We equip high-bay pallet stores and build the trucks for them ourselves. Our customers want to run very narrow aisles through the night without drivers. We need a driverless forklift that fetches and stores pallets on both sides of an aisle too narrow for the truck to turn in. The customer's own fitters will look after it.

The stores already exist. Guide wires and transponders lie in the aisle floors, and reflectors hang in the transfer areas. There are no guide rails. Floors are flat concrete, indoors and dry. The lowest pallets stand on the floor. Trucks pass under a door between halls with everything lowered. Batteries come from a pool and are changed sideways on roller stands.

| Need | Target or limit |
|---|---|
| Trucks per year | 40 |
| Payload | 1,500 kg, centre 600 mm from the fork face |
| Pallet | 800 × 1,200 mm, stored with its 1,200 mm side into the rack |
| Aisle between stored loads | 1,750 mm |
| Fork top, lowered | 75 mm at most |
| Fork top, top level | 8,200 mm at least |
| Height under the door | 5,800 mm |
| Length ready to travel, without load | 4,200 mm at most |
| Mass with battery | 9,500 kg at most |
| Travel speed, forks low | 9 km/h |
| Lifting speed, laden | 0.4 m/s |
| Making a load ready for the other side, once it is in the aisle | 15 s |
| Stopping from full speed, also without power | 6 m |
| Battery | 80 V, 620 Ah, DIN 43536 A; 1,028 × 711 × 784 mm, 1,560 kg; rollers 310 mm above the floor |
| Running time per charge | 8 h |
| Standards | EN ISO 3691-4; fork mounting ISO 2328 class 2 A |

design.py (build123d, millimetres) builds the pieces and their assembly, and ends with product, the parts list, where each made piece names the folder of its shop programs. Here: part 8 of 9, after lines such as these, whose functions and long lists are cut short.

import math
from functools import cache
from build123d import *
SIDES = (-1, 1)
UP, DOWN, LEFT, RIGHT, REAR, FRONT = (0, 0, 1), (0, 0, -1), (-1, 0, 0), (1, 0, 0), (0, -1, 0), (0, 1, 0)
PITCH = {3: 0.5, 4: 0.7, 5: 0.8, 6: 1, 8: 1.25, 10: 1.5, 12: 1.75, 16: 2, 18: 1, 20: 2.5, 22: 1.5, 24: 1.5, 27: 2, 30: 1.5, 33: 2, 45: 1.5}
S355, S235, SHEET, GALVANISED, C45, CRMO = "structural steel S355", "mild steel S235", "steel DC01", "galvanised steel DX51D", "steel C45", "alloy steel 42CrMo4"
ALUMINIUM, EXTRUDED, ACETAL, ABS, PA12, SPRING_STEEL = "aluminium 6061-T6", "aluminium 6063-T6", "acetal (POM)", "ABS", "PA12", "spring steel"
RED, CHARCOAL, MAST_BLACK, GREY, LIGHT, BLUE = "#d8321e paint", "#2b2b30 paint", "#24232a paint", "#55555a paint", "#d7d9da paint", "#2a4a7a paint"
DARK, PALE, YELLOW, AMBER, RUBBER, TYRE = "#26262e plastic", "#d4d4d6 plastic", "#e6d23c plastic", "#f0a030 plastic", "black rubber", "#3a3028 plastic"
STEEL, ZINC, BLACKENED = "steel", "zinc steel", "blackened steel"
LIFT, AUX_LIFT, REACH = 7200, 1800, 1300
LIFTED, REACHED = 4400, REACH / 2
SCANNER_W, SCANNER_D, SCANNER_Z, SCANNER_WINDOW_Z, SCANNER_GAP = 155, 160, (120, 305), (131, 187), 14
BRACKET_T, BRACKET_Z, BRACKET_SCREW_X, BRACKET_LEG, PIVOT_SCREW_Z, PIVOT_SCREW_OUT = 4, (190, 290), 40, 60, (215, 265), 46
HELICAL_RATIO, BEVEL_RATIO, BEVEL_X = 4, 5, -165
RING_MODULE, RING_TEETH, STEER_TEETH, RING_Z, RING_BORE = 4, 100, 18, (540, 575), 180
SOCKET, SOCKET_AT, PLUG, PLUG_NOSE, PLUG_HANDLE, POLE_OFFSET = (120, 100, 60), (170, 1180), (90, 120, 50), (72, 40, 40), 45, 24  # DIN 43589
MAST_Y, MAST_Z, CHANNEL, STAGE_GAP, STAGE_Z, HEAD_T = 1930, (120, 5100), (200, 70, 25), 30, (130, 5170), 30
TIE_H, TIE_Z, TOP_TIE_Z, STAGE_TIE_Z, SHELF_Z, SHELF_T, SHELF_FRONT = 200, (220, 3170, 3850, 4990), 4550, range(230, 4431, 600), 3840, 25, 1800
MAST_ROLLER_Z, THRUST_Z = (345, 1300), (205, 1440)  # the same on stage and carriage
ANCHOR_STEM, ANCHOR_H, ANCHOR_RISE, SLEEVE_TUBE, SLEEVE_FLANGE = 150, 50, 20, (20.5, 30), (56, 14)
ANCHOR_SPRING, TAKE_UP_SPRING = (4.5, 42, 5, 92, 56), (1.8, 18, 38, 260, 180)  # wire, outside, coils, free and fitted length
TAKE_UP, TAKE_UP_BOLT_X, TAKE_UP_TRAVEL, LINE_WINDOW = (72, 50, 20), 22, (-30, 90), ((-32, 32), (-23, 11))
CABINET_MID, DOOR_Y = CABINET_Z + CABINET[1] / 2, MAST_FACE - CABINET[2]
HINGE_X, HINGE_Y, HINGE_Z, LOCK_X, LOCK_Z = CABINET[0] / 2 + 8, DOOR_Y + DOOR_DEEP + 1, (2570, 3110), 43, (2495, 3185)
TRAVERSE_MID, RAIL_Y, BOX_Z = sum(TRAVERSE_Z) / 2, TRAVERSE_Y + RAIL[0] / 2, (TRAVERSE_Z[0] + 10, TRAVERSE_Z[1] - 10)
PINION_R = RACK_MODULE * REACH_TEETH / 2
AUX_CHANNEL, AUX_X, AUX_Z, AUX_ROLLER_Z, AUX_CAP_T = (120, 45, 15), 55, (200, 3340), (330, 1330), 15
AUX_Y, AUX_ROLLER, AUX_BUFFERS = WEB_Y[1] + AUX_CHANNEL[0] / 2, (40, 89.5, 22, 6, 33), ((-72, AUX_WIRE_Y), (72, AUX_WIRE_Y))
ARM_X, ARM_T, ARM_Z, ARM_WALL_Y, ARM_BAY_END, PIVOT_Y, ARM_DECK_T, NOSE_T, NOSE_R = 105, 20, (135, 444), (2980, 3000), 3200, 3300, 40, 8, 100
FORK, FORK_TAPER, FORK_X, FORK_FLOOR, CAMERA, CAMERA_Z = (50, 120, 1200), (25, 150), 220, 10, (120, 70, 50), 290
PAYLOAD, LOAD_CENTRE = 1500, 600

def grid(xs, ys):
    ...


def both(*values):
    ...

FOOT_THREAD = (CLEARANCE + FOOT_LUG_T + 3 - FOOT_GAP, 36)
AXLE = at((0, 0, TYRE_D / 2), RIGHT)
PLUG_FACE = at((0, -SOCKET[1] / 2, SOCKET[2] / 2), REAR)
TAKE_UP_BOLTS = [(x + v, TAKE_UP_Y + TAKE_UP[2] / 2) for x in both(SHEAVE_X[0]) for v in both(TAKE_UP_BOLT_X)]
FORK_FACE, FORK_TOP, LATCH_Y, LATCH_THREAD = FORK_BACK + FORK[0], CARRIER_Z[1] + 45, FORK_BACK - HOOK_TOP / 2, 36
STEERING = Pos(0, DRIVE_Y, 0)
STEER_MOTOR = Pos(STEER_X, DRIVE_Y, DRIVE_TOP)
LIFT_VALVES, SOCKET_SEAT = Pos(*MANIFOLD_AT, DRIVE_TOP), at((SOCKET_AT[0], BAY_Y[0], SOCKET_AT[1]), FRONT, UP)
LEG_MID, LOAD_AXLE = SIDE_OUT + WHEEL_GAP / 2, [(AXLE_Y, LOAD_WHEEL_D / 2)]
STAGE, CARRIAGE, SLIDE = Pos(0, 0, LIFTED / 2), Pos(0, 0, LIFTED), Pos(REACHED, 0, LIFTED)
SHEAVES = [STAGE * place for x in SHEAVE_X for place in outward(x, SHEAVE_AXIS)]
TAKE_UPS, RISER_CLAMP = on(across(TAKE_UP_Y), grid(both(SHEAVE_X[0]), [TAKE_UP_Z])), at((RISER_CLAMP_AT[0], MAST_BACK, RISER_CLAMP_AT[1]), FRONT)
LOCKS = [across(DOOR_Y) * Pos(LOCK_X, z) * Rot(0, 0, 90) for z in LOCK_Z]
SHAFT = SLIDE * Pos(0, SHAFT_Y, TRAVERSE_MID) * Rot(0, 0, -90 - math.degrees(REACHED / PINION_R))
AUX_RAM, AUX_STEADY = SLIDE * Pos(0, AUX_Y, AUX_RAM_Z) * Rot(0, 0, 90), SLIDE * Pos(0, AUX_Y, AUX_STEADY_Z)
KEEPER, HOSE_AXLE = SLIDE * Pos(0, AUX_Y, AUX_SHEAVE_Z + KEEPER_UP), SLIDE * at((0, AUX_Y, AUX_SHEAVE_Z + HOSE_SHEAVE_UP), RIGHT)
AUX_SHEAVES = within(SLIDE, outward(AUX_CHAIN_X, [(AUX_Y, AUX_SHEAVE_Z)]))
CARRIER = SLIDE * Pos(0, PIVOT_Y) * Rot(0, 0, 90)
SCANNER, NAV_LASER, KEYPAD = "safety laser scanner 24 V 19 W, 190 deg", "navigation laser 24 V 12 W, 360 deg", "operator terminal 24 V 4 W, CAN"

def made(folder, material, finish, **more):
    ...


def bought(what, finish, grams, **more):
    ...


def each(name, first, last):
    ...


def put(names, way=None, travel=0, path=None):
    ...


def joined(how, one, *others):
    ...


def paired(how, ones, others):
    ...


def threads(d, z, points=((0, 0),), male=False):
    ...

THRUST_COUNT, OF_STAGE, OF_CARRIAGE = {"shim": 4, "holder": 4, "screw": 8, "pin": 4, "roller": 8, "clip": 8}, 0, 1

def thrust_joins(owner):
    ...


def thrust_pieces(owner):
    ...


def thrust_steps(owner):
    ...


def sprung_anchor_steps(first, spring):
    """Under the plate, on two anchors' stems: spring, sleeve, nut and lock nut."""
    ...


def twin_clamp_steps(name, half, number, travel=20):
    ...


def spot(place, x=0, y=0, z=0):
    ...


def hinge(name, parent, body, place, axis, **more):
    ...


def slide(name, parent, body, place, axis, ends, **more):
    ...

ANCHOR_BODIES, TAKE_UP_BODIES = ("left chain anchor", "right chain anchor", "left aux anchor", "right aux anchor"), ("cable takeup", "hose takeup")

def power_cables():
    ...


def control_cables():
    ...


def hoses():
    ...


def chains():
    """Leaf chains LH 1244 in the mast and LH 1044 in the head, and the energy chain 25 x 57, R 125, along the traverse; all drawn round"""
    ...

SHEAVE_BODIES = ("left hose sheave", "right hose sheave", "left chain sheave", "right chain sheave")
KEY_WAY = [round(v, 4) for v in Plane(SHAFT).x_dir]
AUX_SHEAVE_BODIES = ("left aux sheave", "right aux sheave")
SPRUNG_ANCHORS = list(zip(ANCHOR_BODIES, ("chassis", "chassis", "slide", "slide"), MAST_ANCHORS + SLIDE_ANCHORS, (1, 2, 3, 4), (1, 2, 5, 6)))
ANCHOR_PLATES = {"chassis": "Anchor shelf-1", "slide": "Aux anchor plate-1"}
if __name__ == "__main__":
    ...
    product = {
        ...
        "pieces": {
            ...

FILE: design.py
            "Panel lamp": bought("signal lamp M22, 24 V 1 W", "white plastic", 35, threads=threads(22, (0, -30), male=True)),
            "Panel stop button": bought("emergency stop button M22, 2 NC", "#c8281e plastic", 60, threads=threads(22, (0, -30), male=True)),
            "Key switch": bought("key switch M22, 80 V DC 1 A", DARK, 70, threads=threads(22, (0, -30), male=True)),
            "Round button": bought("push button M22, 24 V", DARK, 30, threads=threads(22, (0, -30), male=True)),
            "Square button": bought("lit push button M22, 24 V", DARK, 35, threads=threads(22, (0, -30), male=True)),
            "Pilot lamp": bought("pilot LED M8, 24 V", PALE, 8, threads=threads(8, (0, -30), male=True)),
            "Pilot nut": {"bought": "ISO4035 M8"},
            "Terminal": bought(KEYPAD, "#3c3d42 plastic", 420),
            "Display": bought(KEYPAD, "#e8ecee plastic", 30),
            "Face screw": {"bought": "ISO7380 M4x8"},
            "Scanner bracket": made("scanner_bracket", S235, CHARCOAL),
            "Bracket screw": {"bought": "ISO4762 M8x16"},
            "Scanner body": bought(SCANNER, "#1c1c20 paint", 2700, material="aluminium", threads=[{"male": False, "d": 6, "pitch": PITCH[6], "from": [x, y, PIVOT_SCREW_OUT], "to": [x * (1 - 24 / SCANNER_W), y, PIVOT_SCREW_OUT]} for x, y in grid(both(SCANNER_W / 2), PIVOT_SCREW_Z)]),
            "Scanner window": bought(SCANNER, "#101014 plastic", 200),
            "Scanner front": bought(SCANNER, YELLOW, 20),
            "Scanner display": bought(SCANNER, "#e8ecee plastic", 2),
            "Scanner plug": bought(SCANNER, "#77797d plastic", 380),
            "Wire antenna": bought("guide-wire antenna 24 V, CAN", DARK, 900),
            "Antenna screw": {"bought": "ISO7380 M8x40", "finish": ZINC},
            "Transponder reader": bought("floor transponder reader 24 V, CAN", DARK, 350),
            "Reader screw": {"bought": "ISO7380 M6x50"},
            "Foot nut": {"bought": "ISO4035 M20"},
            "Foot": made("foot", C45, ZINC, threads=threads(20, FOOT_THREAD, male=True)),
            "Wing": made("wing", S235, CHARCOAL),
            "Wing deck": made("wing_deck", S235, CHARCOAL),
            "Wing screw": {"bought": "ISO4762 M12x30"},
            "Bumper spacer": made("bumper_spacer", S355, ZINC),
            "Middle plate": made("middle_plate", S235, CHARCOAL),
            "Middle plate screw": {"bought": "ISO7380 M10x90", "finish": ZINC},
            "Guard": made("guard", S235, CHARCOAL),
            "Guard shoe": made("guard_shoe", S235, CHARCOAL),
            "Guard screw": {"bought": "ISO7380 M8x20"},
            "Leg cover": made("leg_cover", GALVANISED, ZINC),
            "Right leg cover": made("right_leg_cover", GALVANISED, ZINC),
            "Hood": made("hood", ABS, RED),
            "Band": made("band", ABS, DARK),
            "Inset": made("inset", PA12, PALE),
            "Marker": made("marker", PA12, PALE),
            "Left marker": made("left_marker", PA12, PALE),
            "Hood washer": bought("washer ISO 7093 8.4 x 24 x 2", ZINC, 6, material="steel"),
        },
        "bodies": {
            "chassis": ["Side plate-1"],
            "left load wheel": ["Wheel hub-1", "Load tyre-1", "Wheel bearing outer ring-1", "Wheel bearing outer ring-3", "Wheel brake disc-1"],
            "right load wheel": ["Wheel hub-2", "Load tyre-2", "Wheel bearing outer ring-2", "Wheel bearing outer ring-4", "Wheel brake disc-2"],
            "steering unit": ["Gearbox housing-1", *each("Upright shaft bearing", 1, 4), "Inner wheel shaft bearing-1", "Outer wheel shaft bearing-1", "Wheel shaft seal-1", "Ring gear-1", "Centre mark-1",
                "Slewing inner ring-1", *each("Ring gear screw", 1, 8)],
            "traction rotor": ["Gearbox input-1", "Traction rotor-1", "Brake disc-1"],
            "bevel shaft": ["Bevel shaft-1"],
            "drive wheel": ["Wheel shaft-1", "Drive rim-1", "Drive tyre-1", *each("Wheel bolt", 3, 7)],
            "steering pinion": ["Steering shaft-1", "Steering pinion-1", "Pinion washer-1", "Cap screw M8x20-1"],
            "stage": [*each("Lift rod", 1, 2), "Head plate-1", *each("Stage channel", 1, 2), *each("Stage tie", 1, 8), *each("Sheave lug", 1, 4), *each("Mast stub", 1, 4),
                *each("Mast roller", 1, 4), *each("Mast roller clip", 1, 4), *thrust_pieces(OF_STAGE), *each("Sheave bearing inner ring", 1, 4),
                *each("Sheave spacer", 1, 8), *each("Sheave pin", 1, 2), *each("Sheave pin set screw", 1, 4), *each("Shaft circlip", 1, 2), *each("Head buffer", 1, 2),
                *each("Carriage stop", 1, 2), *each("Cap screw M12x45", 1, 2), *each("Ram bolt", 3, 4)],
            "left hose sheave": ["Line sheave-1", "Sheave bearing outer ring-1"],
            "right hose sheave": ["Line sheave-2", "Sheave bearing outer ring-2"],
            "left chain sheave": ["Mast sheave-1", "Sheave bearing outer ring-3"],
            "right chain sheave": ["Mast sheave-2", "Sheave bearing outer ring-4"],
            "carriage": ["Traverse plate-1", *each("Carriage plate", 1, 2), "Anchor bar-1", *each("Reach rail", 1, 2), *each("Mast stub", 5, 8), *each("Mast roller", 5, 8),
                *each("Mast roller clip", 5, 8), *thrust_pieces(OF_CARRIAGE), *each("Anchor lock nut", 3, 4),
                *each("Chain anchor", 3, 4), *each("Anchor nut", 3, 4), *each("Cable clamp", 3, 4), *each("Hose clamp", 5, 6), *each("Clamp cover", 4, 5), *each("Clamp bolt", 4, 5),
                *each("Rack", 1, 2), *each("Rack screw", 1, 16),
                *each("End stop", 1, 2), *each("End stop screw", 1, 4), *each("Reach buffer", 1, 2), "Diaphragm-1", *each("Carriage deck", 1, 2), "Chain trough-1", "Chain end-1",
                *each("Strain relief screw", 1, 2), *each("Rack dowel", 1, 4)],
            "slide": [*each("Slide web", 1, 2), *each("Slide shelf", 1, 2), *each("Roller block", 1, 4), *each("Aux channel", 1, 2), "Aux foot-1", "Aux steady-1", "Aux anchor plate-1",
                "Aux spine-1", "Aux cap-1", *each("Anchor spring", 3, 4), "Line clamp cap-1", "Aux barrel-1", "Ram bolt-5",
                *each("Aux buffer", 1, 2), "Aux encoder-1", *each("Cap screw M5x16", 1, 2), *each("Guide roller", 1, 4), *each("Cam roller", 1, 4),
                *each("Shaft bearing outer ring", 1, 2), "Motor plate-1", *each("Motor plate screw", 1, 4), "Reach motor-1", *each("Cap screw M12x35", 1, 2), "Reach encoder-1",
                *each("Cap screw M4x12", 13, 14), "Head valves-1", *each("Head valve screw", 1, 4), *each("Arm stop", 1, 2), *each("Cap screw M12x40", 3, 4), "Striker-1", "Chain driver-1",
                "Chain end-2", *each("Strain relief screw", 3, 4), *each("Slack chain switch", 3, 4), *each("Cap screw M4x12", 9, 12), "Line clamp-1", *each("Spine clamp screw", 1, 2), "Ram strap-5",
                *each("Ram strap screw", 9, 10), *each("Guide roller nut", 1, 4), *each("Cam roller nut", 1, 4), "Head junction box-1", *each("Cap screw M5x16", 3, 4)],
            "aux ram": ["Aux rod-1", "Crosshead-1", "Crosshead pin-1", *each("Crosshead spacer", 1, 2), *each("Aux bearing inner ring", 1, 2), *each("Crosshead clip", 1, 2),
                "Chain keeper-1", *each("Cap screw M8x20", 4, 5), "Hose stub-1", "Crosshead clip-3"],
            "arm hose sheave": ["Hose sheave-1"],
            "left aux sheave": ["Aux sheave-1", "Aux bearing outer ring-1"],
            "right aux sheave": ["Aux sheave-2", "Aux bearing outer ring-2"],
            "pinion shaft": ["Pinion shaft-1", *each("Shaft bearing inner ring", 1, 2), *each("Pinion key", 1, 4), *each("Reach pinion", 1, 2), *each("Shaft nut", 1, 2), "Reach motor shaft-1",
                "Coupling key-1", "Coupling-1", "Coupling screw-1"],
            "arm": [*each("Arm plate", 1, 2), "Arm wall-1", "Arm bracket-1", "Lower deck-1", "Upper deck-1", "Arm nose-1", *each("Arm stub", 1, 4), *each("Side roller block", 1, 4),
                *each("Cam roller", 5, 8), *each("Arm roller", 1, 4), *each("Shaft circlip", 3, 6), *each("Anchor lock nut", 7, 8), *each("Chain anchor", 7, 8),
                *each("Anchor nut", 7, 8), "Actuator housing-1", "Angle sensor-1", *each("Angle sensor screw", 1, 2), *each("Actuator screw", 1, 4), *each("Board spacer", 5, 8),
                "Arm board-1", *each("Board screw", 5, 8), "Swivel valves-1", *each("Manifold screw", 5, 6), "Arm cover-1", *each("Button screw M6x12", 1, 4), "Arm grommet-1",
                "Upper pivot bearing outer ring-1", "Lower pivot bearing outer ring-1", *each("Cam roller nut", 5, 8), "Line clamp-2", "Line clamp cap-2", *each("Cap screw M6x40", 1, 2), "Arm junction box-1",
                *each("Cap screw M5x16", 5, 6), "Stop case-3", "Stop button-3", *each("Cap screw M5x16", 11, 12)],
            "carrier": ["Actuator rotor-1", "Upper pivot bearing inner ring-1", "Lower pivot bearing inner ring-1", "Upper seal ring-1", "Lower seal ring-1", "Carrier frame-1",
                *each("Carrier bar", 1, 2), "Upper lug-1", "Lower lug-1", "Pallet camera-1", *each("Pallet camera screw", 1, 2), "Pivot-1", "Pivot key-1", *each("Cap screw M12x45", 3, 8),
                "Pivot sleeve-1", "Shaft nut-3", *each("Fork", 1, 2), *each("Fork latch", 1, 2), *each("Fork stop screw", 1, 2), "Pole ring-1", *each("Angle sensor screw", 3, 4)],
            **{name: [f"Chain anchor-{n}", f"Anchor sleeve-{k}", f"Anchor nut-{n}", f"Anchor lock nut-{n}"] for name, _, _, k, n in SPRUNG_ANCHORS},
            **{name: [f"Takeup-{k}", *each(clamp, 1, 2), f"Clamp cover-{k}", f"Clamp bolt-{k}"] for k, (name, clamp) in enumerate(zip(TAKE_UP_BODIES, ("Cable clamp", "Hose clamp")), 1)},
            "battery plug": ["Battery plug-1"],
            "left door": ["Left door-1", "Door strip-1", *each("Left hinge sleeve", 1, 2)],
            "right door": ["Right door-1", *each("Right hinge sleeve", 1, 2), *each("Lock housing", 1, 2), *each("Lock nut", 1, 2)],
            "lower lock": ["Lock spindle-1", "Lock cam-1", "Cam washer-1", "Cam screw-1"],
            "upper lock": ["Lock spindle-2", "Lock cam-2", "Cam washer-2", "Cam screw-2"],
        },
        # Screws in running gear, mast and head go in with thread-locking compound
        "joins": [
            *joined("weld", "Side plate-1", "Floor-1", "Bulkhead-1", "Mast wall-1", "Rear wall-1", *each("Bearer", 1, 2), "Drive plate-1", "Inner wheel plate-1", "Leg end-1", "Foot lug-1", *each("Hood tab", 1, 3)),
            *joined("weld", "Side plate-2", "Floor-1", "Bulkhead-1", "Mast wall-1", "Rear wall-1", *each("Bearer", 1, 2), "Drive plate-1", "Inner wheel plate-2", "Leg end-2", "Foot lug-2", *each("Hood tab", 4, 6)),
            *joined("weld", "Side plate-1", "Mast seat-1", *each("Battery guide", 1, 2)), *joined("weld", "Side plate-2", "Mast seat-2", *each("Battery guide", 3, 4)),
            *paired("weld", each("Inner wheel plate", 1, 2), each("Mast seat", 1, 2)),
            *joined("weld", "Floor-1", "Bulkhead-1", "Mast wall-1", *each("Bearer", 1, 2)), *joined("weld", "Bulkhead-1", "Drive plate-1"),
            *joined("weld", "Inner wheel plate-1", "Cross beam-1", *each("Leg rib", 1, 2)), *joined("weld", "Inner wheel plate-2", "Cross beam-1", *each("Leg rib", 3, 4)),
            *joined("weld", "Leg rib-1", "Outer wheel plate-1"), *joined("weld", "Leg rib-2", "Outer wheel plate-1"), *joined("weld", "Leg rib-3", "Outer wheel plate-2"),
            *joined("weld", "Leg rib-4", "Outer wheel plate-2"), *joined("weld", "Leg end-1", "Outer wheel plate-1"), *joined("weld", "Leg end-2", "Outer wheel plate-2"),
            *joined("press", "Wheel hub-1", "Wheel bearing outer ring-1", "Wheel bearing outer ring-3"),
            *joined("press", "Wheel hub-2", "Wheel bearing outer ring-2", "Wheel bearing outer ring-4"),
            *joined("weld", "Tank base-1", "Tank baffle-1", "Tank shell-1", "Tank end-1", "Tank side-1", "Tank port side-1"),
            *joined("weld", "Tank baffle-1", "Tank side-1", "Tank port side-1"), *joined("weld", "Tank shell-1", "Tank end-1", "Tank side-1", "Tank port side-1", "Filter flange-1"),
            *joined("weld", "Tank end-1", "Tank side-1", "Tank port side-1"), *joined("weld", "Tank port side-1", "Suction port-1"),
            *joined("weld", "Tank end-1", *each("Tank boss", 1, 2)), *joined("weld", "Tank base-1", "Tank boss-3"),
            *joined("weld", "Window plate-1", *each("Cheek", 1, 2), "Gear plate-1", *each("Ram foot", 1, 2)),
            *joined("weld", "Cheek-1", *each("Tie", 1, 4), *each("Mast collar", 1, 2), "Top tie-1", "Ram foot-1", "Anchor shelf-1", "Top rib-1", "Mast channel-1"),
            *joined("weld", "Cheek-2", *each("Tie", 1, 4), *each("Mast collar", 1, 2), "Top tie-1", "Ram foot-2", "Anchor shelf-1", "Top rib-1", "Mast channel-2"),
            *joined("weld", "Mast collar-1", "Tie-3", *each("Mast channel", 1, 2)), *joined("weld", "Mast collar-2", "Tie-4", *each("Mast channel", 1, 2)),
            *joined("weld", "Tie-3", "Anchor shelf-1"), *joined("weld", "Tie-4", "Top rib-1"), *joined("weld", "Top tie-1", *each("Brace lug", 1, 4)),
            *joined("weld", "Head plate-1", *each("Stage channel", 1, 2), *each("Sheave lug", 1, 4)),
            *joined("weld", "Stage channel-1", *each("Stage tie", 1, 8), *each("Mast stub", 1, 2)), *joined("weld", "Stage channel-2", *each("Stage tie", 1, 8), *each("Mast stub", 3, 4)),
            *paired("press", each("Mast stub", 1, 4), each("Mast roller", 1, 4)), *thrust_joins(OF_STAGE),
            *paired("press", each("Line sheave", 1, 2) + each("Mast sheave", 1, 2), each("Sheave bearing outer ring", 1, 4)),
            *joined("weld", "Traverse plate-1", *each("Carriage plate", 1, 2), *each("Reach rail", 1, 2)), *joined("weld", "Carriage plate-1", "Anchor bar-1", *each("Mast stub", 5, 6)),
            *joined("weld", "Diaphragm-1", *each("Carriage plate", 1, 2), *each("Carriage deck", 1, 2), "Anchor bar-1"), *joined("weld", "Carriage deck-1", *each("Carriage plate", 1, 2), "Traverse plate-1"),
            *joined("weld", "Carriage deck-2", *each("Carriage plate", 1, 2), "Traverse plate-1", "Chain trough-1"),
            *joined("press", "Reach rail-1", *each("Rack dowel", 1, 2)), *joined("press", "Reach rail-2", *each("Rack dowel", 3, 4)),
            *joined("weld", "Striker-1", *each("Slide web", 1, 2)), *joined("weld", "Aux channel-1", "Chain driver-1"), *joined("weld", "Chain keeper-1", "Hose stub-1"),
            *joined("weld", "Carriage plate-2", "Anchor bar-1", *each("Mast stub", 7, 8)), *paired("press", each("Mast stub", 5, 8), each("Mast roller", 5, 8)),
            *thrust_joins(OF_CARRIAGE), *joined("press", "Crosshead-1", "Crosshead pin-1"),
            *paired("press", each("Aux sheave", 1, 2), each("Aux bearing outer ring", 1, 2)), *joined("press", "Crosshead pin-1", *each("Aux bearing inner ring", 1, 2)),
            *joined("weld", "Slide web-1", *each("Slide shelf", 1, 2), *each("Roller block", 1, 2), "Aux channel-1"),
            *joined("weld", "Slide web-2", *each("Slide shelf", 1, 2), *each("Roller block", 3, 4), "Aux channel-2"), *joined("weld", "Slide shelf-1", *each("Aux channel", 1, 2)),
            *joined("weld", "Slide shelf-2", *each("Aux channel", 1, 2)), *joined("weld", "Aux channel-1", "Aux foot-1", "Aux steady-1", "Aux anchor plate-1", "Aux spine-1", "Aux cap-1"),
            *joined("weld", "Aux channel-2", "Aux foot-1", "Aux steady-1", "Aux anchor plate-1", "Aux spine-1", "Aux cap-1"), *joined("weld", "Aux spine-1", "Aux cap-1"),
            *joined("press", "Pinion shaft-1", *each("Shaft bearing inner ring", 1, 2)),
            *joined("weld", "Arm plate-1", "Arm wall-1", "Arm bracket-1", "Lower deck-1", "Upper deck-1", "Arm nose-1", *each("Arm stub", 1, 2), *each("Side roller block", 1, 2)),
            *joined("weld", "Arm plate-2", "Arm wall-1", "Arm bracket-1", "Lower deck-1", "Upper deck-1", "Arm nose-1", *each("Arm stub", 3, 4), *each("Side roller block", 3, 4)),
            *joined("weld", "Arm wall-1", "Arm bracket-1", "Lower deck-1"), *joined("weld", "Lower deck-1", "Arm nose-1"), *joined("weld", "Upper deck-1", "Arm nose-1"),
            *paired("press", each("Arm stub", 1, 4), each("Arm roller", 1, 4)), *joined("press", "Arm cover-1", "Arm grommet-1"),
            *joined("press", "Upper deck-1", "Upper pivot bearing outer ring-1"), *joined("press", "Lower deck-1", "Lower pivot bearing outer ring-1"),
            *joined("weld", "Carrier frame-1", *each("Carrier bar", 1, 2), "Upper lug-1", "Lower lug-1"), *joined("rests", "Bearer-1", *each("Track roller", 1, 5)),
            *joined("rests", "Bearer-2", *each("Track roller", 1, 5)),
            *paired("rests", each("Track roller", 1, 5), ["Battery tray-1", "Battery tray-1", "Battery tray-1", "Battery tray-1", "Battery tray-1"]),
            *joined("press", "Cable tray-1", *each("Cable grommet", 1, 2)),
            *joined("weld", "Cabinet shell-1", "Cabinet floor-1", "Cabinet roof-1", *each("Left hinge eye", 1, 2), *each("Right hinge eye", 1, 2)),
            *joined("press", "Cabinet floor-1", *each("Cable grommet", 3, 4)), *joined("snap", "Mounting rail-2", "Vehicle computer-1"),
            *joined("snap", "Mounting rail-2", "Network switch-1"), *joined("snap", "Mounting rail-2", "Safety controller-1"), *joined("snap", "Mounting rail-1", "Terminal strip-1"),
            *joined("snap", "Mounting rail-1", "Breakers-1"), *joined("snap", "Mounting rail-1", "Stop relays-1", "Brake module-1"), *joined("snap", "Mounting rail-2", "WLAN client-1", *each("End bracket", 1, 8)),
            *joined("snap", "Mounting rail-1", *each("End bracket", 9, 16)), *joined("weld", "Left door-1", "Door strip-1", *each("Left hinge sleeve", 1, 2)),
            *joined("weld", "Right door-1", *each("Right hinge sleeve", 1, 2)), *paired("press", each("Left hinge eye", 1, 2), each("Left hinge pin", 1, 2)),
            *paired("press", each("Right hinge eye", 1, 2), each("Right hinge pin", 1, 2)), *joined("weld", "Deck-1", *each("Brace lug", 5, 8)),
            *joined("weld", "Brace-1", *each("Brace end", 1, 2)), *joined("weld", "Brace-2", *each("Brace end", 3, 4)), *joined("weld", "Crossbar-1", *each("Clamp plate", 1, 2)),
            *joined("weld", "Post-1", "Post foot-1", "Post plate-1", "Post cap-1"), *joined("weld", "Panel box-1", "Panel front-1"), *joined("weld", "Wing-1", "Wing deck-1"),
            *joined("weld", "Wing-2", "Wing deck-2"), *joined("weld", "Guard-1", "Guard shoe-1"), *joined("glue", "Hood-1", "Band-1"), *joined("glue", "Hood-1", "Inset-1"),
            *joined("glue", "Hood-1", "Marker-1"), *joined("glue", "Hood-1", "Left marker-1"),
        ],
        "joints": [
            hinge("steering", "chassis", "steering unit", spot(STEERING, z=RING_Z[1]), UP, range=[-90, 90]),
            hinge("steering pinion", "chassis", "steering pinion", spot(STEER_MOTOR), UP),
            hinge("traction", "steering unit", "drive wheel", spot(STEERING * AXLE), RIGHT),
            hinge("bevel shaft", "steering unit", "bevel shaft", spot(STEERING, BEVEL_X, z=400), UP),
            hinge("traction rotor", "steering unit", "traction rotor", spot(STEERING, z=RING_Z[0]), UP),
            hinge("left load wheel", "chassis", "left load wheel", [-LEG_MID, *LOAD_AXLE[0]], RIGHT),
            hinge("right load wheel", "chassis", "right load wheel", [LEG_MID, *LOAD_AXLE[0]], RIGHT),
            # The main lift's range, force and speed are those of the stage; the carriage goes twice as far and as fast, with half the force
            slide("main lift", "chassis", "stage", spot(STAGE, 0, MAST_Y, MAST_ROLLER_Z[1]), UP, [-LIFTED / 2, (LIFT - LIFTED) / 2]),
            slide("carriage", "stage", "carriage", spot(CARRIAGE, 0, MAST_Y, TRAVERSE_MID), UP, [-LIFTED / 2, (LIFT - LIFTED) / 2]),
            *[hinge(name, "stage", name, spot(place), RIGHT) for name, place in zip(SHEAVE_BODIES, SHEAVES)],
            slide("reach", "carriage", "slide", spot(SLIDE, 0, RAIL_Y, TRAVERSE_MID), RIGHT, [-REACH / 2 - REACHED, REACH / 2 - REACHED]),
            hinge("pinion shaft", "slide", "pinion shaft", spot(SHAFT), UP),
            slide("aux lift", "slide", "arm", spot(SLIDE, 0, AUX_Y, AUX_ROLLER_Z[0]), UP, [0, AUX_LIFT]),
            slide("aux ram", "slide", "aux ram", spot(AUX_RAM), UP, [0, AUX_LIFT / 2]),
            *[hinge(name, "aux ram", name, spot(place), RIGHT) for name, place in zip(AUX_SHEAVE_BODIES, AUX_SHEAVES)],
            hinge("arm hose sheave", "aux ram", "arm hose sheave", spot(HOSE_AXLE), RIGHT),
            hinge("swivel", "arm", "carrier", spot(CARRIER, z=ARM_Z[1]), DOWN, range=[0, 180]),
            hinge("right door", "chassis", "right door", [HINGE_X, HINGE_Y, CABINET_MID], UP, range=[0, 70]),
            hinge("left door", "chassis", "left door", [-HINGE_X, HINGE_Y, CABINET_MID], DOWN, range=[0, 70], after={"right door": 70}),
            hinge("lower lock", "right door", "lower lock", spot(LOCKS[0]), FRONT, range=[0, 90]),
            hinge("upper lock", "right door", "upper lock", spot(LOCKS[1]), REAR, range=[0, 90]),
            # The pull of chains, hoses and cables holds these against their springs
            *[slide(name, parent, name, spot(place), UP, [-ANCHOR_RISE, 0], holds_by="load") for name, parent, place, _, _ in SPRUNG_ANCHORS],
            *[slide(name, "chassis", name, spot(place, z=-TAKE_UP[2] / 2), UP, TAKE_UP_TRAVEL, holds_by="load") for name, place in zip(TAKE_UP_BODIES, TAKE_UPS)],
            slide("battery plug", "chassis", "battery plug", spot(SOCKET_SEAT * PLUG_FACE), LEFT, [0, PLUG_NOSE[2] - 5], comes_out=True),  # guided so far, then free
        ],
        "stops": [
            {"joint": "main lift", "at": -LIFTED / 2, "between": ["Lift rod-1", "Lift barrel-1"]},
            {"joint": "main lift", "at": (LIFT - LIFTED) / 2, "between": ["Lift rod-1", "Lift barrel-1"]},
            {"joint": "reach", "at": -REACH / 2 - REACHED, "between": ["Striker-1", "Reach buffer-1"]},
            {"joint": "reach", "at": REACH / 2 - REACHED, "between": ["Striker-1", "Reach buffer-2"]},
            {"joint": "aux lift", "at": AUX_LIFT, "between": ["Arm wall-1", "Aux buffer-1"]},
            {"joint": "aux ram", "at": 0, "between": ["Aux rod-1", "Aux barrel-1"]},
            {"joint": "aux ram", "at": AUX_LIFT / 2, "between": ["Aux rod-1", "Aux barrel-1"]},
            *[{"joint": name, "at": end, "between": [copy, ANCHOR_PLATES[parent]]} for name, parent, _, k, n in SPRUNG_ANCHORS for end, copy in ((0, f"Anchor sleeve-{k}"), (-ANCHOR_RISE, f"Chain anchor-{n}"))],
            *[{"joint": name, "at": end, "between": [f"Takeup-{k}", copy]} for k, name in enumerate(TAKE_UP_BODIES, 1) for end, copy in zip(TAKE_UP_TRAVEL, (f"Takeup bolt-{2 * k}", "Anchor shelf-1"))],
            {"joint": "battery plug", "at": 0, "between": ["Battery plug-1", "Battery socket-1"]},
        ],
        "springs": [
            *[{"copy": f"Anchor spring-{k}", "from": [parent, spot(place, z=-SHELF_T)], "to": [name, spot(place, z=-SHELF_T - ANCHOR_SPRING[4])]} for name, parent, place, k, _ in SPRUNG_ANCHORS],
            *[{"copy": f"Takeup spring-{k + 1}", "from": ["chassis", [x, y, SHELF_Z]], "to": [TAKE_UP_BODIES[k // 2], [x, y, SHELF_Z - TAKE_UP_SPRING[4]]]} for k, (x, y) in enumerate(TAKE_UP_BOLTS)],
        ],
        "couples": [
            {"follows": "steering pinion", "drive": "steering", "ratio": -RING_TEETH / STEER_TEETH, "between": ["Steering pinion-1", "Ring gear-1"]},
            {"follows": "bevel shaft", "drive": "traction", "ratio": BEVEL_RATIO, "between": ["Bevel shaft-1", "Wheel shaft-1"], "unit": True},
            {"follows": "traction rotor", "drive": "bevel shaft", "ratio": -HELICAL_RATIO, "between": ["Gearbox input-1", "Bevel shaft-1"], "unit": True},
            {"follows": "carriage", "drive": "main lift", "ratio": 1, "cable": True},
            {"follows": "pinion shaft", "drive": "reach", "ratio": -math.degrees(1 / PINION_R), "between": ["Reach pinion-2", "Rack-2"]},
            {"follows": "aux ram", "drive": "aux lift", "ratio": 0.5, "cable": True},
        ],
        "rolls": {"along": FRONT, "wheels": [["traction", "Drive tyre-1"], ["left load wheel", "Load tyre-1"], ["right load wheel", "Load tyre-2"]], "driven_by": "traction"},
        "drives": [
            # The spring brakes are staged. The motor's, 800 N m at the drive wheel or 3.9 kN, drops at once. With the forks below 2.5 m the load wheels', 300 N m each, drop with it:
            # 7.5 kN of the 16 that would lift the drive wheel, and 4.0 m plus response time from 9 km/h, the top speed. Higher up the speed is held to 4 km/h and the brake module keeps the load wheels free
            # for 4 s: 3.9 kN of the 8.1 that would lift it at full lift, and the laden truck stands after 2.7 s and 1.5 m, plus response time
            {"joint": "traction", "by": ["Traction stator-1", "Traction rotor-1"], "rated": 460, "peak": 1250, "speed": 706, "brake": True, "with": "steering"},
            {"joint": "steering", "by": ["Steering motor-1", "Steering shaft-1"], "rated": 900, "peak": 1600, "speed": 40},
            # The "brake" of the four hydraulic axes is their holding valves; the main lift's rating is that of both cylinders together
            {"joint": "main lift", "by": ["Lift barrel-1", "Lift rod-1"], "rated": 80000, "peak": 106000, "speed": 240, "brake": True},
            {"joint": "reach", "by": ["Reach motor-1", "Reach motor shaft-1"], "rated": 5000, "peak": 7000, "speed": 500, "brake": True},
            {"joint": "aux lift", "by": ["Aux barrel-1", "Aux rod-1"], "rated": 24000, "peak": 26500, "speed": 250, "brake": True},
            {"joint": "swivel", "by": ["Actuator housing-1", "Actuator rotor-1"], "rated": 1500, "peak": 1900, "speed": 15, "brake": True},
        ],
        "tools": [{"on": "Fork-1", "at": spot(CARRIER, 0, FORK_FACE + LOAD_CENTRE, FORK_FLOOR + FORK[0]), "payload_kg": PAYLOAD}],
        # Rails, both isolated from the frame. 80 V, 620 Ah, 500 A peak: battery, 640 A plug and socket (pulled by hand to isolate or charge), 500 A main fuse, line contactor, then the
        #   pump inverter and, behind a 200 A fuse, the traction inverter, on cables of 120 and 50 mm2. From the main fuse too: steering fuse, steering contactor and steering inverter;
        #   control fuse, key contactor and converter; key fuse, key switch and the key contactor's coil. With the key off, all three contactors are open and nothing draws current.
        # 24 V, 25 A: converter, breakers in the cabinet, then computer, network switch, WLAN client, safety controller, relays, brake module and, by the strip, the navigation laser,
        #   the three boards, the sensors and the fans; the modem and the terminal from the panel board, the pallet camera from the arm board.
        # Stop circuit, inputs of the safety controller: panel button, rear scanner, traction and steering encoders on their own cables; by the terminal box the front scanner,
        #   mast buttons, battery, slack-chain and mast-down switches and height encoder; by the lift cable the arm's button, the aux slack switches and the reach, aux and swivel encoders.
        #   It limits speed to 9 km/h, and further by height, reach and steering angle, allows travel toward the forks only with the head 300 mm up, switches the scanners' fields, and stops the lowering when a chain's anchor drops.
        # Stop circuit, outputs: its relays feed, by the drive junction box, the coils of line contactor and steering contactor (delayed, so the wheel is steered through a stop), the motor
        #   brake, the inverters' safe torque off and the chassis board's valve supply; by the terminal box the valve supply of head and arm; by brake module and terminal box both
        #   wheel brakes. A stop cuts every drive and applies all three brakes; the module's delay, armed above 2.5 m, runs on its own capacitor and so also holds when the power fails.
        # CAN: computer to strip, then to chassis board (lift manifold, fans, centre switch, beacon, rear antenna, reader, inverters), to panel board (buttons, lamps, terminal, modem,
        #   flashers, horn), and by the terminal box (front antenna), left sheave and energy chain to head valves and arm board (swivel valves).
        # Ethernet: switch to computer, safety controller, laser and WLAN client, whose coaxial lead goes to the aerial; and by terminal box, lift data cable, head box and arm box
        #   to the pallet camera.
        # Oil, 180 bar: tank, pump, lift manifold, both lift cylinders; over the right sheave and through the energy chain to the head valves, reach motor and aux cylinder;
        #   over the hose sheave to the swivel; back through the filter. The main lift is lowered through the pump, whose motor returns the energy to the battery.
        "cables": [*power_cables(), *control_cables(), *hoses(), *chains()],
        "order": [
            put(["Side plate-1"]), put(["Floor-1"], RIGHT, 30), put(["Bulkhead-1"], RIGHT, 1100), put(["Mast wall-1"], RIGHT, 1100), put(["Rear wall-1"], RIGHT, 30),
            put(each("Bearer", 1, 2), RIGHT, 1100), put(["Drive plate-1"], RIGHT, 1100), put(["Side plate-2"], RIGHT, 30), put(each("Inner wheel plate", 1, 2), FRONT, 30),
            put(["Cross beam-1"], UP, 280), put(each("Leg rib", 1, 2), LEFT, 30), put(each("Leg rib", 3, 4), RIGHT, 30), put(["Leg end-1"], LEFT, 30), put(["Leg end-2"], RIGHT, 30),
            put(["Outer wheel plate-1"], LEFT, 30), put(["Outer wheel plate-2"], RIGHT, 30), put(["Foot lug-1"], LEFT, 30), put(["Foot lug-2"], RIGHT, 30),
            put(each("Hood tab", 1, 6), REAR, 30), put(each("Mast seat", 1, 2), UP, 90), put(each("Battery guide", 1, 2), LEFT, 30), put(each("Battery guide", 3, 4), RIGHT, 30),
            put(["Mast down switch-1"], LEFT, 20), put(each("Switch screw", 1, 2), LEFT, 82),
            {"group": "left load wheel", "steps": [
                put(["Wheel hub-1", "Load tyre-1"]), put(["Wheel bearing inner ring-1", "Wheel bearing outer ring-1"], RIGHT, 95), put(["Wheel sleeve-1"], LEFT, 140),
                put(["Wheel bearing inner ring-3", "Wheel bearing outer ring-3"], LEFT, 40), put(["Wheel spacer-1"], RIGHT, 65), put(["Wheel brake magnet-1", "Wheel brake disc-1"], RIGHT, 65),]},
            put(["@left load wheel"], UP, 360),
            {"group": "right load wheel", "steps": [
                put(["Wheel hub-2", "Load tyre-2"]), put(["Wheel bearing inner ring-2", "Wheel bearing outer ring-2"], LEFT, 95), put(["Wheel sleeve-2"], RIGHT, 140),
                put(["Wheel bearing inner ring-4", "Wheel bearing outer ring-4"], RIGHT, 40), put(["Wheel spacer-2"], LEFT, 65), put(["Wheel brake magnet-2", "Wheel brake disc-2"], LEFT, 65),]},
            put(["@right load wheel"], UP, 360), put(["Axle-1"], LEFT, 240), put(["Axle-2"], RIGHT, 240), put(["Axle washer-1"], RIGHT, 10), put(["Axle washer-2"], LEFT, 10),
            put(["Wheel bolt-1"], RIGHT, 37), put(["Wheel bolt-2"], LEFT, 37), put(each("Wheel brake screw", 1, 4), RIGHT, 47), put(each("Wheel brake screw", 5, 8), LEFT, 47),
            put(each("Ballast", 1, 2), DOWN, 530), put(each("Ballast bolt", 1, 3), LEFT, 72),
            put(each("Ballast bolt", 4, 6), RIGHT, 72),
            {"group": "drive unit", "steps": [
                put(["Gearbox housing-1", "Gearbox input-1", "Bevel shaft-1", "Wheel shaft-1", *each("Upright shaft bearing", 1, 4), "Inner wheel shaft bearing-1", "Outer wheel shaft bearing-1", "Wheel shaft seal-1"]),
                put(["Drive rim-1", "Drive tyre-1"], RIGHT, 60), put(each("Wheel bolt", 3, 7), RIGHT, 37), put(["Ring gear-1"], UP, 105), put(["Centre mark-1"], UP, 18),
                put(["Slewing inner ring-1", "Slewing outer ring-1"], UP, 70), put(each("Ring gear screw", 1, 8), UP, 112),]},
            put(["@drive unit"], DOWN, 570), put(each("Slewing screw", 1, 8), UP, 72), put(["Traction stator-1", "Traction rotor-1"], UP, 100),
            put(each("Motor screw", 1, 4), UP, 42), put(["Brake magnet-1", "Brake disc-1"], UP, 95), put(each("Brake screw", 1, 3), UP, 87), put(["Traction encoder-1"], UP, 25),
            put(each("Cap screw M4x12", 1, 2), UP, 14),
            {"group": "steering drive", "steps": [
                put(["Steering motor-1", "Steering shaft-1"]), put(["Steering pinion-1"], DOWN, 40), put(["Pinion washer-1"], DOWN, 10), put(["Cap screw M8x20-1"], DOWN, 22),
                put(["Steering encoder-1"], UP, 25), put(each("Cap screw M4x12", 3, 4), UP, 14),]},
            put(["@steering drive"], UP, 150), put(each("Motor screw", 5, 8), UP, 42), put(["Centre switch-1"], UP, 95), put(["Centre switch nut-1"], UP, 28),

            {"group": "power panel", "steps": [
                put(["Cooling plate-1"]), put(["Traction inverter-1"], REAR, 30), put(each("Cap screw M6x16", 1, 4), REAR, 18), put(["Pump inverter-1"], REAR, 30),
                put(each("Cap screw M6x16", 5, 8), REAR, 18), put(["Steering inverter-1"], REAR, 30), put(each("Cap screw M6x16", 9, 10), REAR, 18), put(["Converter-1"], REAR, 30),
                put(each("Cap screw M6x16", 11, 12), REAR, 18), put(["Contactor-1"], REAR, 30), put(each("Cap screw M6x16", 13, 14), REAR, 18), put(["Main fuse-1"], REAR, 30),
                put(each("Cap screw M6x16", 15, 16), REAR, 18), put(["Traction fuse-1"], REAR, 30), put(each("Cap screw M6x16", 17, 18), REAR, 18), put(["Drive junction box-1"], REAR, 30),
                put(each("Cap screw M6x16", 19, 20), REAR, 18), put(["Control fuse-1"], REAR, 30), put(each("Cap screw M6x16", 21, 22), REAR, 18), put(["Steering fuse-1"], REAR, 30),
                put(each("Cap screw M6x16", 23, 24), REAR, 18), put(["Key fuse-1", "Key contactor-1", "Steering contactor-1"], REAR, 30), put(each("Cap screw M6x16", 25, 30), REAR, 18),
                put(each("Board spacer", 1, 4), REAR, 10), put(["Chassis board-1"], REAR, 20),
                put(each("Board screw", 1, 4), REAR, 18),]},
            put(["@power panel"], path=[[0, -15, 0], [0, 0, 700]]), put(each("Cap screw M10x30", 1, 9), REAR, 180),
            {"group": "pump unit", "steps": [
                put(["Pump motor-1", "Pump rotor-1"]), put(["Gear pump-1"], DOWN, 40), put(each("Cap screw M12x40", 1, 2), DOWN, 42),]},
            put(["@pump unit"], UP, 800), put(each("Motor screw", 9, 12), UP, 42),
            {"group": "tank", "steps": [
                put(["Tank base-1"]), put(["Tank baffle-1"], UP, 20), put(["Tank shell-1"], UP, 260), put(["Tank end-1"], REAR, 20), put(["Tank side-1"], LEFT, 20),
                put(["Tank port side-1"], RIGHT, 20), put(["Filter flange-1"], UP, 20), put(["Suction port-1"], RIGHT, 20), put(each("Tank boss", 1, 2), REAR, 20),
                put(["Tank boss-3"], DOWN, 20), put(each("Sight glass", 1, 2), REAR, 14), put(["Drain plug-1"], DOWN, 16), put(["Return filter-1"], UP, 540), put(each("Cap screw M8x20", 2, 3), UP, 22),]},
            put(["@tank"], UP, 750), put(each("Tank screw", 1, 4), UP, 27), put(["Lift manifold-1"], UP, 30), put(each("Manifold screw", 1, 4), UP, 132),
            put(each("Hose fitting", 1, 4), UP, 70), put(["Return fitting-1"], LEFT, 20), put(["Pressure elbow-1"], DOWN, 60), put(["Pressure fitting-1"], REAR, 20),
            put(["Battery socket-1", "Battery plug-1"], FRONT, 30), put(each("Cap screw M6x16", 31, 32), FRONT, 75),
            {"group": "mast", "steps": [
                put(["Window plate-1"]), put(each("Cheek", 1, 2), FRONT, 30), put(each("Tie", 1, 4), REAR, 30), put(["Top tie-1"], REAR, 30), put(each("Ram foot", 1, 2), FRONT, 170),
                put(["Anchor shelf-1"], FRONT, 170), put(["Top rib-1"], FRONT, 170), put(["Gear plate-1"], FRONT, 30), put(each("Mast channel", 1, 2), FRONT, 30),
                put(each("Brace lug", 1, 4), REAR, 30), put(each("Mast collar", 1, 2), REAR, 400),
                *[put([f"Lift barrel-{k}", f"Lift rod-{k}"], path=[[0, 45, 0], [-side * 50, 0, 0], [0, 300, 0]]) for k, side in enumerate(SIDES, 1)], put(each("Ram bolt", 1, 2), DOWN, 57),
                *[step for k in range(1, 5) for step in (
                    {"group": f"ram strap {k}", "steps": [put([f"Ram strap-{k}"]), put(each("Ram strap screw", 2 * k - 1, 2 * k), FRONT, 67)]},
                    put([f"@ram strap {k}"], path=[[0, 20, 0], [0, 0, 300]]))],
                put(each("Chain anchor", 1, 2), UP, 135), *sprung_anchor_steps(1, 1), put(each("Slack chain switch", 1, 2), DOWN, 30), put(each("Cap screw M4x12", 5, 8), DOWN, 84),
                *[step for k, (name, clamp) in enumerate(zip(TAKE_UP_BODIES, ("Cable clamp", "Hose clamp")), 1) for step in (
                    {"group": name, "steps": [put([f"Takeup-{k}"]), put(each("Takeup bolt", 2 * k - 1, 2 * k), DOWN, 275), put(each("Takeup spring", 2 * k - 1, 2 * k), UP, 225)]},
                    put([f"@{name}"], DOWN, 45), *twin_clamp_steps(clamp, 1, k))],
                put(each("Takeup nut", 1, 4), UP, 17), put(["Clamp bolt-3"], REAR, 57), *[put([copy], FRONT, 42) for copy in (*each("Hose clamp", 3, 4), "Clamp cover-3", "Clamp nut-1")],
                put(["Height encoder-1"], FRONT, 30), put(each("Cap screw M5x12", 1, 2), FRONT, 14),
                put(["Terminal box-1"], FRONT, 30), put(each("Cap screw M5x12", 3, 4), FRONT, 14),
                {"group": "stage", "steps": [
                    put(["Head plate-1"]), put(each("Stage channel", 1, 2), DOWN, 30), put(each("Stage tie", 1, 8), REAR, 30), put(each("Sheave lug", 1, 4), REAR, 220),
                    put(each("Mast stub", 1, 2), LEFT, 20), put(each("Mast stub", 3, 4), RIGHT, 20), put(each("Mast roller", 1, 2), LEFT, 45), put(each("Mast roller", 3, 4), RIGHT, 45),
                    put(each("Mast roller clip", 1, 2), LEFT, 8), put(each("Mast roller clip", 3, 4), RIGHT, 8), *thrust_steps(OF_STAGE),
                    {"group": "left hose sheave", "steps": [
                        put(["Line sheave-1"]), put(["Sheave bearing inner ring-1", "Sheave bearing outer ring-1"], LEFT, 50), put(["Sheave spacer-1"], LEFT, 20),
                        put(["Sheave spacer-5"], RIGHT, 20),]},
                    put(["@left hose sheave"], REAR, 300),
                    {"group": "right hose sheave", "steps": [
                        put(["Line sheave-2"]), put(["Sheave bearing inner ring-2", "Sheave bearing outer ring-2"], RIGHT, 50), put(["Sheave spacer-2"], RIGHT, 20),
                        put(["Sheave spacer-6"], LEFT, 20),]},
                    put(["@right hose sheave"], REAR, 300),
                    {"group": "left chain sheave", "steps": [
                        put(["Mast sheave-1"]), put(["Sheave bearing inner ring-3", "Sheave bearing outer ring-3"], LEFT, 50), put(["Sheave spacer-3"], LEFT, 20),
                        put(["Sheave spacer-7"], RIGHT, 20),]},
                    put(["@left chain sheave"], REAR, 300),
                    {"group": "right chain sheave", "steps": [
                        put(["Mast sheave-2"]), put(["Sheave bearing inner ring-4", "Sheave bearing outer ring-4"], RIGHT, 50), put(["Sheave spacer-4"], RIGHT, 20),
                        put(["Sheave spacer-8"], LEFT, 20),]},
                    put(["@right chain sheave"], REAR, 300), put(["Sheave pin-1"], RIGHT, 190), put(["Sheave pin-2"], LEFT, 190), put(each("Sheave pin set screw", 1, 4), DOWN, 32),
                    put(["Shaft circlip-1"], LEFT, 10), put(["Shaft circlip-2"], RIGHT, 10), put(each("Head buffer", 1, 2), DOWN, 20),
                    {"group": "carriage", "steps": [
                        put(["Traverse plate-1"]), put(each("Carriage plate", 1, 2), REAR, 30), put(each("Carriage deck", 1, 2), REAR, 650), put(["Diaphragm-1"], REAR, 120), put(["Anchor bar-1"], REAR, 110),
                        put(each("Reach rail", 1, 2), FRONT, 30), put(["Chain trough-1"], UP, 20), put(["Chain end-1"], UP, 45), put(each("Strain relief screw", 1, 2), UP, 72),
                        put(each("Mast stub", 5, 6), LEFT, 20), put(each("Mast stub", 7, 8), RIGHT, 20), put(each("Mast roller", 5, 6), LEFT, 45),
                        put(each("Mast roller", 7, 8), RIGHT, 45), put(each("Mast roller clip", 5, 6), LEFT, 8), put(each("Mast roller clip", 7, 8), RIGHT, 8),
                        *thrust_steps(OF_CARRIAGE),
                        put(each("Anchor lock nut", 3, 4), UP, 12), put(each("Chain anchor", 3, 4), UP, 145),
                        put(each("Anchor nut", 3, 4), DOWN, 95), *twin_clamp_steps("Cable clamp", 3, 4, 80), *twin_clamp_steps("Hose clamp", 5, 5, 80),]},
                    put(["@carriage"], DOWN, 3650), put(each("Carriage stop", 1, 2), DOWN, 80), put(each("Cap screw M12x45", 1, 2), FRONT, 47),]},
                put(["@stage"], UP, 2850), put(each("Ram bolt", 3, 4), UP, 57),]},
            put(["@mast"], UP, 1200), put(each("Mast shim", 1, 2), UP, 880), put(each("Mast bolt", 1, 6), LEFT, 57), put(each("Mast bolt", 7, 12), RIGHT, 57),
            {"group": "slide", "steps": [
                put(["Slide web-1"]), put(each("Slide shelf", 1, 2), RIGHT, 30), put(["Slide web-2"], RIGHT, 30), put(each("Roller block", 1, 4), REAR, 30), put(["Striker-1"], REAR, 30),
                put(each("Aux channel", 1, 2), FRONT, 30), put(["Aux foot-1"], FRONT, 130), put(["Aux steady-1"], FRONT, 130), put(["Aux anchor plate-1"], REAR, 30),
                put(["Aux spine-1"], REAR, 30), put(["Aux cap-1"], UP, 30), put(["Chain driver-1"], REAR, 30), put(["Chain end-2"], UP, 20), put(each("Strain relief screw", 3, 4), UP, 72),
                put(each("Chain anchor", 5, 6), path=[[0, 0, 190], [0, 200, 0]]), *sprung_anchor_steps(5, 3), put(each("Slack chain switch", 3, 4), REAR, 80),
                put(each("Cap screw M4x12", 9, 12), DOWN, 84), put(["Line clamp-1"], FRONT, 200), put(["Line clamp cap-1"], FRONT, 200), put(each("Spine clamp screw", 1, 2), REAR, 32),
                put(["Aux barrel-1", "Aux rod-1"], FRONT, 150), put(["Ram bolt-5"], DOWN, 57), put(["Ram strap-5"], FRONT, 65), put(each("Ram strap screw", 9, 10), FRONT, 67),
                {"group": "crosshead", "steps": [
                    put(["Crosshead-1"]), put(["Crosshead pin-1"], RIGHT, 70), put(["Crosshead spacer-1"], LEFT, 40), put(["Crosshead spacer-2"], RIGHT, 40),
                    {"group": "left aux sheave", "steps": [
                        put(["Aux sheave-1"]), put(["Aux bearing inner ring-1", "Aux bearing outer ring-1"], LEFT, 35),]},
                    put(["@left aux sheave"], LEFT, 40),
                    {"group": "right aux sheave", "steps": [
                        put(["Aux sheave-2"]), put(["Aux bearing inner ring-2", "Aux bearing outer ring-2"], RIGHT, 35),]},
                    put(["@right aux sheave"], RIGHT, 40), put(["Crosshead clip-1"], LEFT, 10), put(["Crosshead clip-2"], RIGHT, 10),
                    {"group": "chain keeper", "steps": [
                        put(["Chain keeper-1"]), put(["Hose stub-1"], RIGHT, 20),]},
                    put(["@chain keeper"], UP, 20), put(each("Cap screw M8x20", 4, 5), UP, 22), put(["Hose sheave-1"], RIGHT, 80), put(["Crosshead clip-3"], RIGHT, 10),]},
                put(["@crosshead"], path=[[0, 0, 40], [0, 200, 0]]), put(each("Aux buffer", 1, 2), DOWN, 20), put(["Aux encoder-1"], UP, 30), put(each("Cap screw M5x16", 1, 2), UP, 18),
                put(each("Guide roller", 1, 2), DOWN, 66), put(each("Guide roller", 3, 4), UP, 66), put(each("Guide roller nut", 1, 2), UP, 30), put(each("Guide roller nut", 3, 4), DOWN, 30),
                put(each("Cam roller", 1, 4), REAR, 52), put(each("Cam roller nut", 1, 4), FRONT, 22), put(["Pinion shaft-1"], DOWN, 830),
                put(["Shaft bearing inner ring-1", "Shaft bearing outer ring-1"], DOWN, 150), put(["Shaft bearing inner ring-2", "Shaft bearing outer ring-2"], UP, 200),
                *[put([f"Pinion key-{k}"], path=[[-8 * v for v in KEY_WAY], [0, 0, 250 * way]]) for k, way in enumerate(SIDES, 1)],
                put(each("Pinion key", 3, 4), KEY_WAY, 8), put(["Reach pinion-1"], DOWN, 180), put(["Reach pinion-2"], UP, 180),
                put(["Shaft nut-1"], DOWN, 80), put(["Shaft nut-2"], UP, 80), put(["Coupling key-1"], KEY_WAY, 8), put(["Coupling-1"], UP, 55), put(["Coupling screw-1"], KEY_WAY, 10),
                put(["Motor plate-1"], REAR, 140), put(each("Motor plate screw", 1, 4), UP, 37),
                put(["Reach motor-1", "Reach motor shaft-1"], path=[[0, 0, 72], [0, -120, 0]]), put(each("Cap screw M12x35", 1, 2), path=[[0, 0, 140], [0, -120, 0]]), put(["Reach encoder-1"], UP, 25),
                put(each("Cap screw M4x12", 13, 14), UP, 14), put(["Head valves-1"], REAR, 30), put(each("Head valve screw", 1, 4), REAR, 67), put(["Head junction box-1"], REAR, 30),
                put(each("Cap screw M5x16", 3, 4), REAR, 62),
                {"group": "arm", "steps": [
                    put(["Arm plate-1"]), put(["Arm wall-1"], RIGHT, 30), put(["Arm bracket-1"], RIGHT, 30), put(["Lower deck-1"], RIGHT, 30), put(["Upper deck-1"], RIGHT, 30),
                    put(["Arm plate-2"], RIGHT, 30), put(["Arm nose-1"], FRONT, 150), put(each("Arm stub", 1, 4), REAR, 90), put(each("Side roller block", 1, 4), REAR, 100),
                    put(each("Cam roller", 5, 8), REAR, 95), put(each("Cam roller nut", 5, 8), FRONT, 21), put(each("Arm roller", 1, 2), RIGHT, 45), put(each("Arm roller", 3, 4), LEFT, 45), put(each("Shaft circlip", 3, 4), RIGHT, 8),
                    put(each("Shaft circlip", 5, 6), LEFT, 8), put(each("Anchor lock nut", 7, 8), UP, 12), put(each("Chain anchor", 7, 8), UP, 145),
                    put(each("Anchor nut", 7, 8), DOWN, 110), put(["Line clamp-2"], REAR, 30), put(["Line clamp cap-2"], REAR, 30), put(each("Cap screw M6x40", 1, 2), FRONT, 42),
                    {"group": "swivel drive", "steps": [
                        put(["Actuator housing-1", "Actuator rotor-1"]), put(["Angle sensor-1", "Pole ring-1"], UP, 20), put(each("Angle sensor screw", 1, 4), UP, 27),]},
                    put(["@swivel drive"], path=[[0, -200, 0], [0, 0, 280]]), put(each("Actuator screw", 1, 4), DOWN, 52), put(each("Board spacer", 5, 8), UP, 10),
                    put(["Arm board-1"], UP, 20), put(each("Board screw", 5, 8), UP, 18), put(["Swivel valves-1"], UP, 280), put(each("Manifold screw", 5, 6), UP, 132),
                    put(["Arm cover-1"], UP, 20), put(each("Button screw M6x12", 1, 4), UP, 14), put(["Arm grommet-1"], UP, 20), put(["Arm junction box-1"], FRONT, 20),
                    put(each("Cap screw M5x16", 5, 6), FRONT, 62), put(["Stop case-3", "Stop button-3"], FRONT, 20), put(each("Cap screw M5x16", 11, 12), FRONT, 40),
                    put(["Upper pivot bearing inner ring-1", "Upper pivot bearing outer ring-1"], UP, 35),
                    put(["Lower pivot bearing inner ring-1", "Lower pivot bearing outer ring-1"], DOWN, 35), put(["Upper seal ring-1"], UP, 10), put(["Lower seal ring-1"], DOWN, 10),
                    {"group": "carrier", "steps": [
                        put(["Carrier frame-1"]), put(each("Carrier bar", 1, 2), LEFT, 30), put(["Upper lug-1"], RIGHT, 30), put(["Lower lug-1"], RIGHT, 30),
                        put(["Pallet camera-1"], LEFT, 30), put(each("Pallet camera screw", 1, 2), LEFT, 18),]},
                    put(["@carrier"], LEFT, 220),
                    {"group": "pivot", "steps": [
                        put(["Pivot-1"]), put(["Pivot key-1"], FRONT, 10),]},
                    put(["@pivot"], UP, 400), put(each("Cap screw M12x45", 3, 8), UP, 47), put(["Pivot sleeve-1"], DOWN, 50), put(["Shaft nut-3"], DOWN, 20),]},
                put(["@arm"], DOWN, 1360), put(each("Arm stop", 1, 2), DOWN, 90), put(each("Cap screw M12x40", 3, 4), FRONT, 42),]},
            put(["@slide"], RIGHT, 300), put(each("Rack", 1, 2), path=[[0, -14, 0], [-1600, 0, 0]]), put(each("Rack screw", 1, 8), DOWN, 62), put(each("Rack screw", 9, 16), UP, 62),
            put(each("Rack dowel", 1, 2), DOWN, 62), put(each("Rack dowel", 3, 4), UP, 62),
            {"group": "left end stop", "steps": [
                put(["End stop-1"]), put(["Reach buffer-1"], RIGHT, 28),]},
            put(["@left end stop"], LEFT, 70),
            {"group": "right end stop", "steps": [
                put(["End stop-2"]), put(["Reach buffer-2"], LEFT, 28),]},
            put(["@right end stop"], RIGHT, 70), put(each("End stop screw", 1, 4), REAR, 47), put(["Fork-1"], REAR, 210), put(["Fork-2"], FRONT, 210), put(each("Fork latch", 1, 2), UP, 58),
            put(each("Fork stop screw", 1, 2), LEFT, 18),
            put(["Battery switch-1"], RIGHT, 20), put(["Battery switch-2"], LEFT, 20), put(each("Switch screw", 3, 4), RIGHT, 42), put(each("Switch screw", 5, 6), LEFT, 42),
            put(each("Track roller", 1, 5), UP, 60), put(["Battery tray-1", "Battery cells-1"], RIGHT, 1100), put(["Battery stop-1"], LEFT, 70), put(["Battery stop-2"], RIGHT, 70),
            put(each("Cap screw M12x45", 9, 12), UP, 47), put(["Battery door-1"], LEFT, 20),
            put(["Battery door-2"], RIGHT, 20), put(each("Button screw M8x16", 1, 6), LEFT, 18), put(each("Button screw M8x16", 7, 12), RIGHT, 18), put(["Battery lid-1"], UP, 30),
            put(each("Button screw M8x16", 13, 14), UP, 18), put(each("Button screw M8x16", 15, 16), FRONT, 18), put(["Cable tray-1"], REAR, 20), put(each("Button screw M6x12", 5, 6), REAR, 14),
            put(each("Cable grommet", 1, 2), REAR, 20),
            {"group": "cabinet", "steps": [
                put(["Cabinet shell-1"]), put(["Cabinet floor-1"], DOWN, 30), put(["Cabinet roof-1"], UP, 30), put(each("Left hinge eye", 1, 2), LEFT, 20),
                put(each("Right hinge eye", 1, 2), RIGHT, 20), put(each("Cable grommet", 3, 4), DOWN, 20),]},
            put(["@cabinet"], REAR, 30), put(each("Mounting spacer", 1, 4), REAR, 20),
            {"group": "controls", "steps": [
                put(["Mounting plate-1"]), put(each("Mounting rail", 1, 2), REAR, 20), put(each("Rail screw", 1, 4), REAR, 10), put(["Vehicle computer-1"], REAR, 20),
                put(["Network switch-1"], REAR, 20), put(["Safety controller-1"], REAR, 20), put(["Terminal strip-1"], REAR, 20), put(["Breakers-1"], REAR, 20),
                put(["Stop relays-1", "Brake module-1", "WLAN client-1"], REAR, 20), put(each("End bracket", 1, 16), REAR, 20), put(each("End bracket screw", 1, 16), REAR, 36),]},
            put(["@controls"], REAR, 280), put(each("Cap screw M10x30", 10, 13), REAR, 32),
            {"group": "left door", "steps": [
                put(["Left door-1"]), put(["Door strip-1"], FRONT, 10), put(each("Left hinge sleeve", 1, 2), LEFT, 20),]},
            put(["@left door"], REAR, 60),
            {"group": "right door", "steps": [
                put(["Right door-1"]), put(each("Right hinge sleeve", 1, 2), RIGHT, 20), put(["Lock housing-1", "Lock spindle-1"], REAR, 32),
                put(["Lock housing-2", "Lock spindle-2"], REAR, 32), put(each("Lock nut", 1, 2), FRONT, 28), put(each("Lock cam", 1, 2), FRONT, 10), put(each("Cam washer", 1, 2), FRONT, 5),
                put(each("Cam screw", 1, 2), FRONT, 14),]},
            put(["@right door"], REAR, 60), put(each("Left hinge pin", 1, 2), UP, 80), put(each("Right hinge pin", 1, 2), UP, 80), put(["Aerial-1"], REAR, 20),
            put(each("Cap screw M6x16", 33, 34), REAR, 18), put(["Stop case-1", "Stop button-1"], LEFT, 20), put(["Stop case-2", "Stop button-2"], RIGHT, 20),
            put(each("Cap screw M5x16", 7, 8), LEFT, 18), put(each("Cap screw M5x16", 9, 10), RIGHT, 18),
            {"group": "deck", "steps": [
                put(["Deck-1"]), put(each("Brace lug", 5, 8), UP, 20), put(each("Fan", 1, 2), DOWN, 20), put(each("Fan screw", 1, 8), DOWN, 72),]},
            put(["@deck"], UP, 90), put(each("Cap screw M12x35", 3, 8), UP, 37),
            {"group": "left brace", "steps": [
                put(["Brace-1"]), put(["Brace end-1"], (0, -0.2588, -0.9659), 20), put(["Brace nut-1"], (0, -0.2588, -0.9659), 20), put(["Eye bolt-1"], (0, -0.2588, -0.9659), 75),
                put(["Brace end-2"], (0, 0.2588, 0.9659), 20), put(["Brace nut-2"], (0, 0.2588, 0.9659), 20), put(["Eye bolt-2"], (0, 0.2588, 0.9659), 75),]},
            put(["@left brace"], path=[[0, -90, 30]]),
            {"group": "right brace", "steps": [
                put(["Brace-2"]), put(["Brace end-3"], (0, -0.2588, -0.9659), 20), put(["Brace nut-3"], (0, -0.2588, -0.9659), 20), put(["Eye bolt-3"], (0, -0.2588, -0.9659), 75),
                put(["Brace end-4"], (0, 0.2588, 0.9659), 20), put(["Brace nut-4"], (0, 0.2588, 0.9659), 20), put(["Eye bolt-4"], (0, 0.2588, 0.9659), 75),]},
            put(["@right brace"], path=[[0, -90, 30]]), put(each("Brace pin", 1, 2), RIGHT, 60), put(each("Brace pin", 3, 4), LEFT, 60), put(each("Brace pin washer", 1, 2), LEFT, 5),
            put(each("Brace pin washer", 3, 4), RIGHT, 5), put(each("Button screw M8x16", 17, 18), LEFT, 18), put(each("Button screw M8x16", 19, 20), RIGHT, 18),
            {"group": "crossbar", "steps": [
                put(["Crossbar-1"]), put(["Clamp plate-1"], LEFT, 20), put(["Clamp plate-2"], RIGHT, 20),]},
            put(["@crossbar"], REAR, 120), put(["Clamp cap-1"], LEFT, 20), put(["Clamp cap-2"], RIGHT, 20), put(each("Clamp screw", 1, 4), LEFT, 92),
            put(each("Clamp screw", 5, 8), RIGHT, 92),
            {"group": "post", "steps": [
                put(["Post-1"]), put(["Post foot-1"], DOWN, 20), put(["Post plate-1"], FRONT, 20), put(["Post cap-1"], UP, 20),]},
            put(["@post"], REAR, 40), put(each("Post screw", 1, 4), UP, 27), put(each("Crossbar screw", 1, 2), FRONT, 72), put(["Horn-1"], REAR, 30), put(each("Cap screw M4x12", 15, 16), REAR, 14),
            put(["Modem-1"], REAR, 30), put(each("Cap screw M4x12", 17, 18), REAR, 14), put(["Laser body-1", "Laser window-1", "Laser cap-1"], UP, 20), put(each("Cap screw M6x40", 3, 6), UP, 42),
            put(["Beacon-1"], UP, 32), put(each("Beacon screw", 1, 2), UP, 12),
            {"group": "panel", "steps": [
                put(["Panel box-1"]), put(["Panel front-1"], REAR, 20), put(["Plinth-1"], UP, 20), put(each("Flasher screw", 1, 2), DOWN, 48), put(["Flasher-1"], (-0.1392, 0, 0.9903), 20),
                put(["Flasher-2"], (0.0872, 0, 0.9962), 20), put(each("Flasher screw", 3, 4), (-0.1392, 0, 0.9903), 15), put(each("Flasher screw", 5, 6), (0.0872, 0, 0.9962), 15),
                put(["Button box-1"], RIGHT, 20), put(["Button nut-1"], LEFT, 50), put(each("Board spacer", 9, 12), REAR, 10),
                put(["Panel board-1"], path=[[0, -20, 0], [20, 0, 0], [0, -100, 0]]), put(each("Panel board screw", 1, 4), REAR, 14),]},
            put(["@panel"], REAR, 20), put(each("Panel screw", 1, 4), REAR, 12), put(["Panel grommet-1"], REAR, 15), put(["Post grommet-1"], REAR, 12),
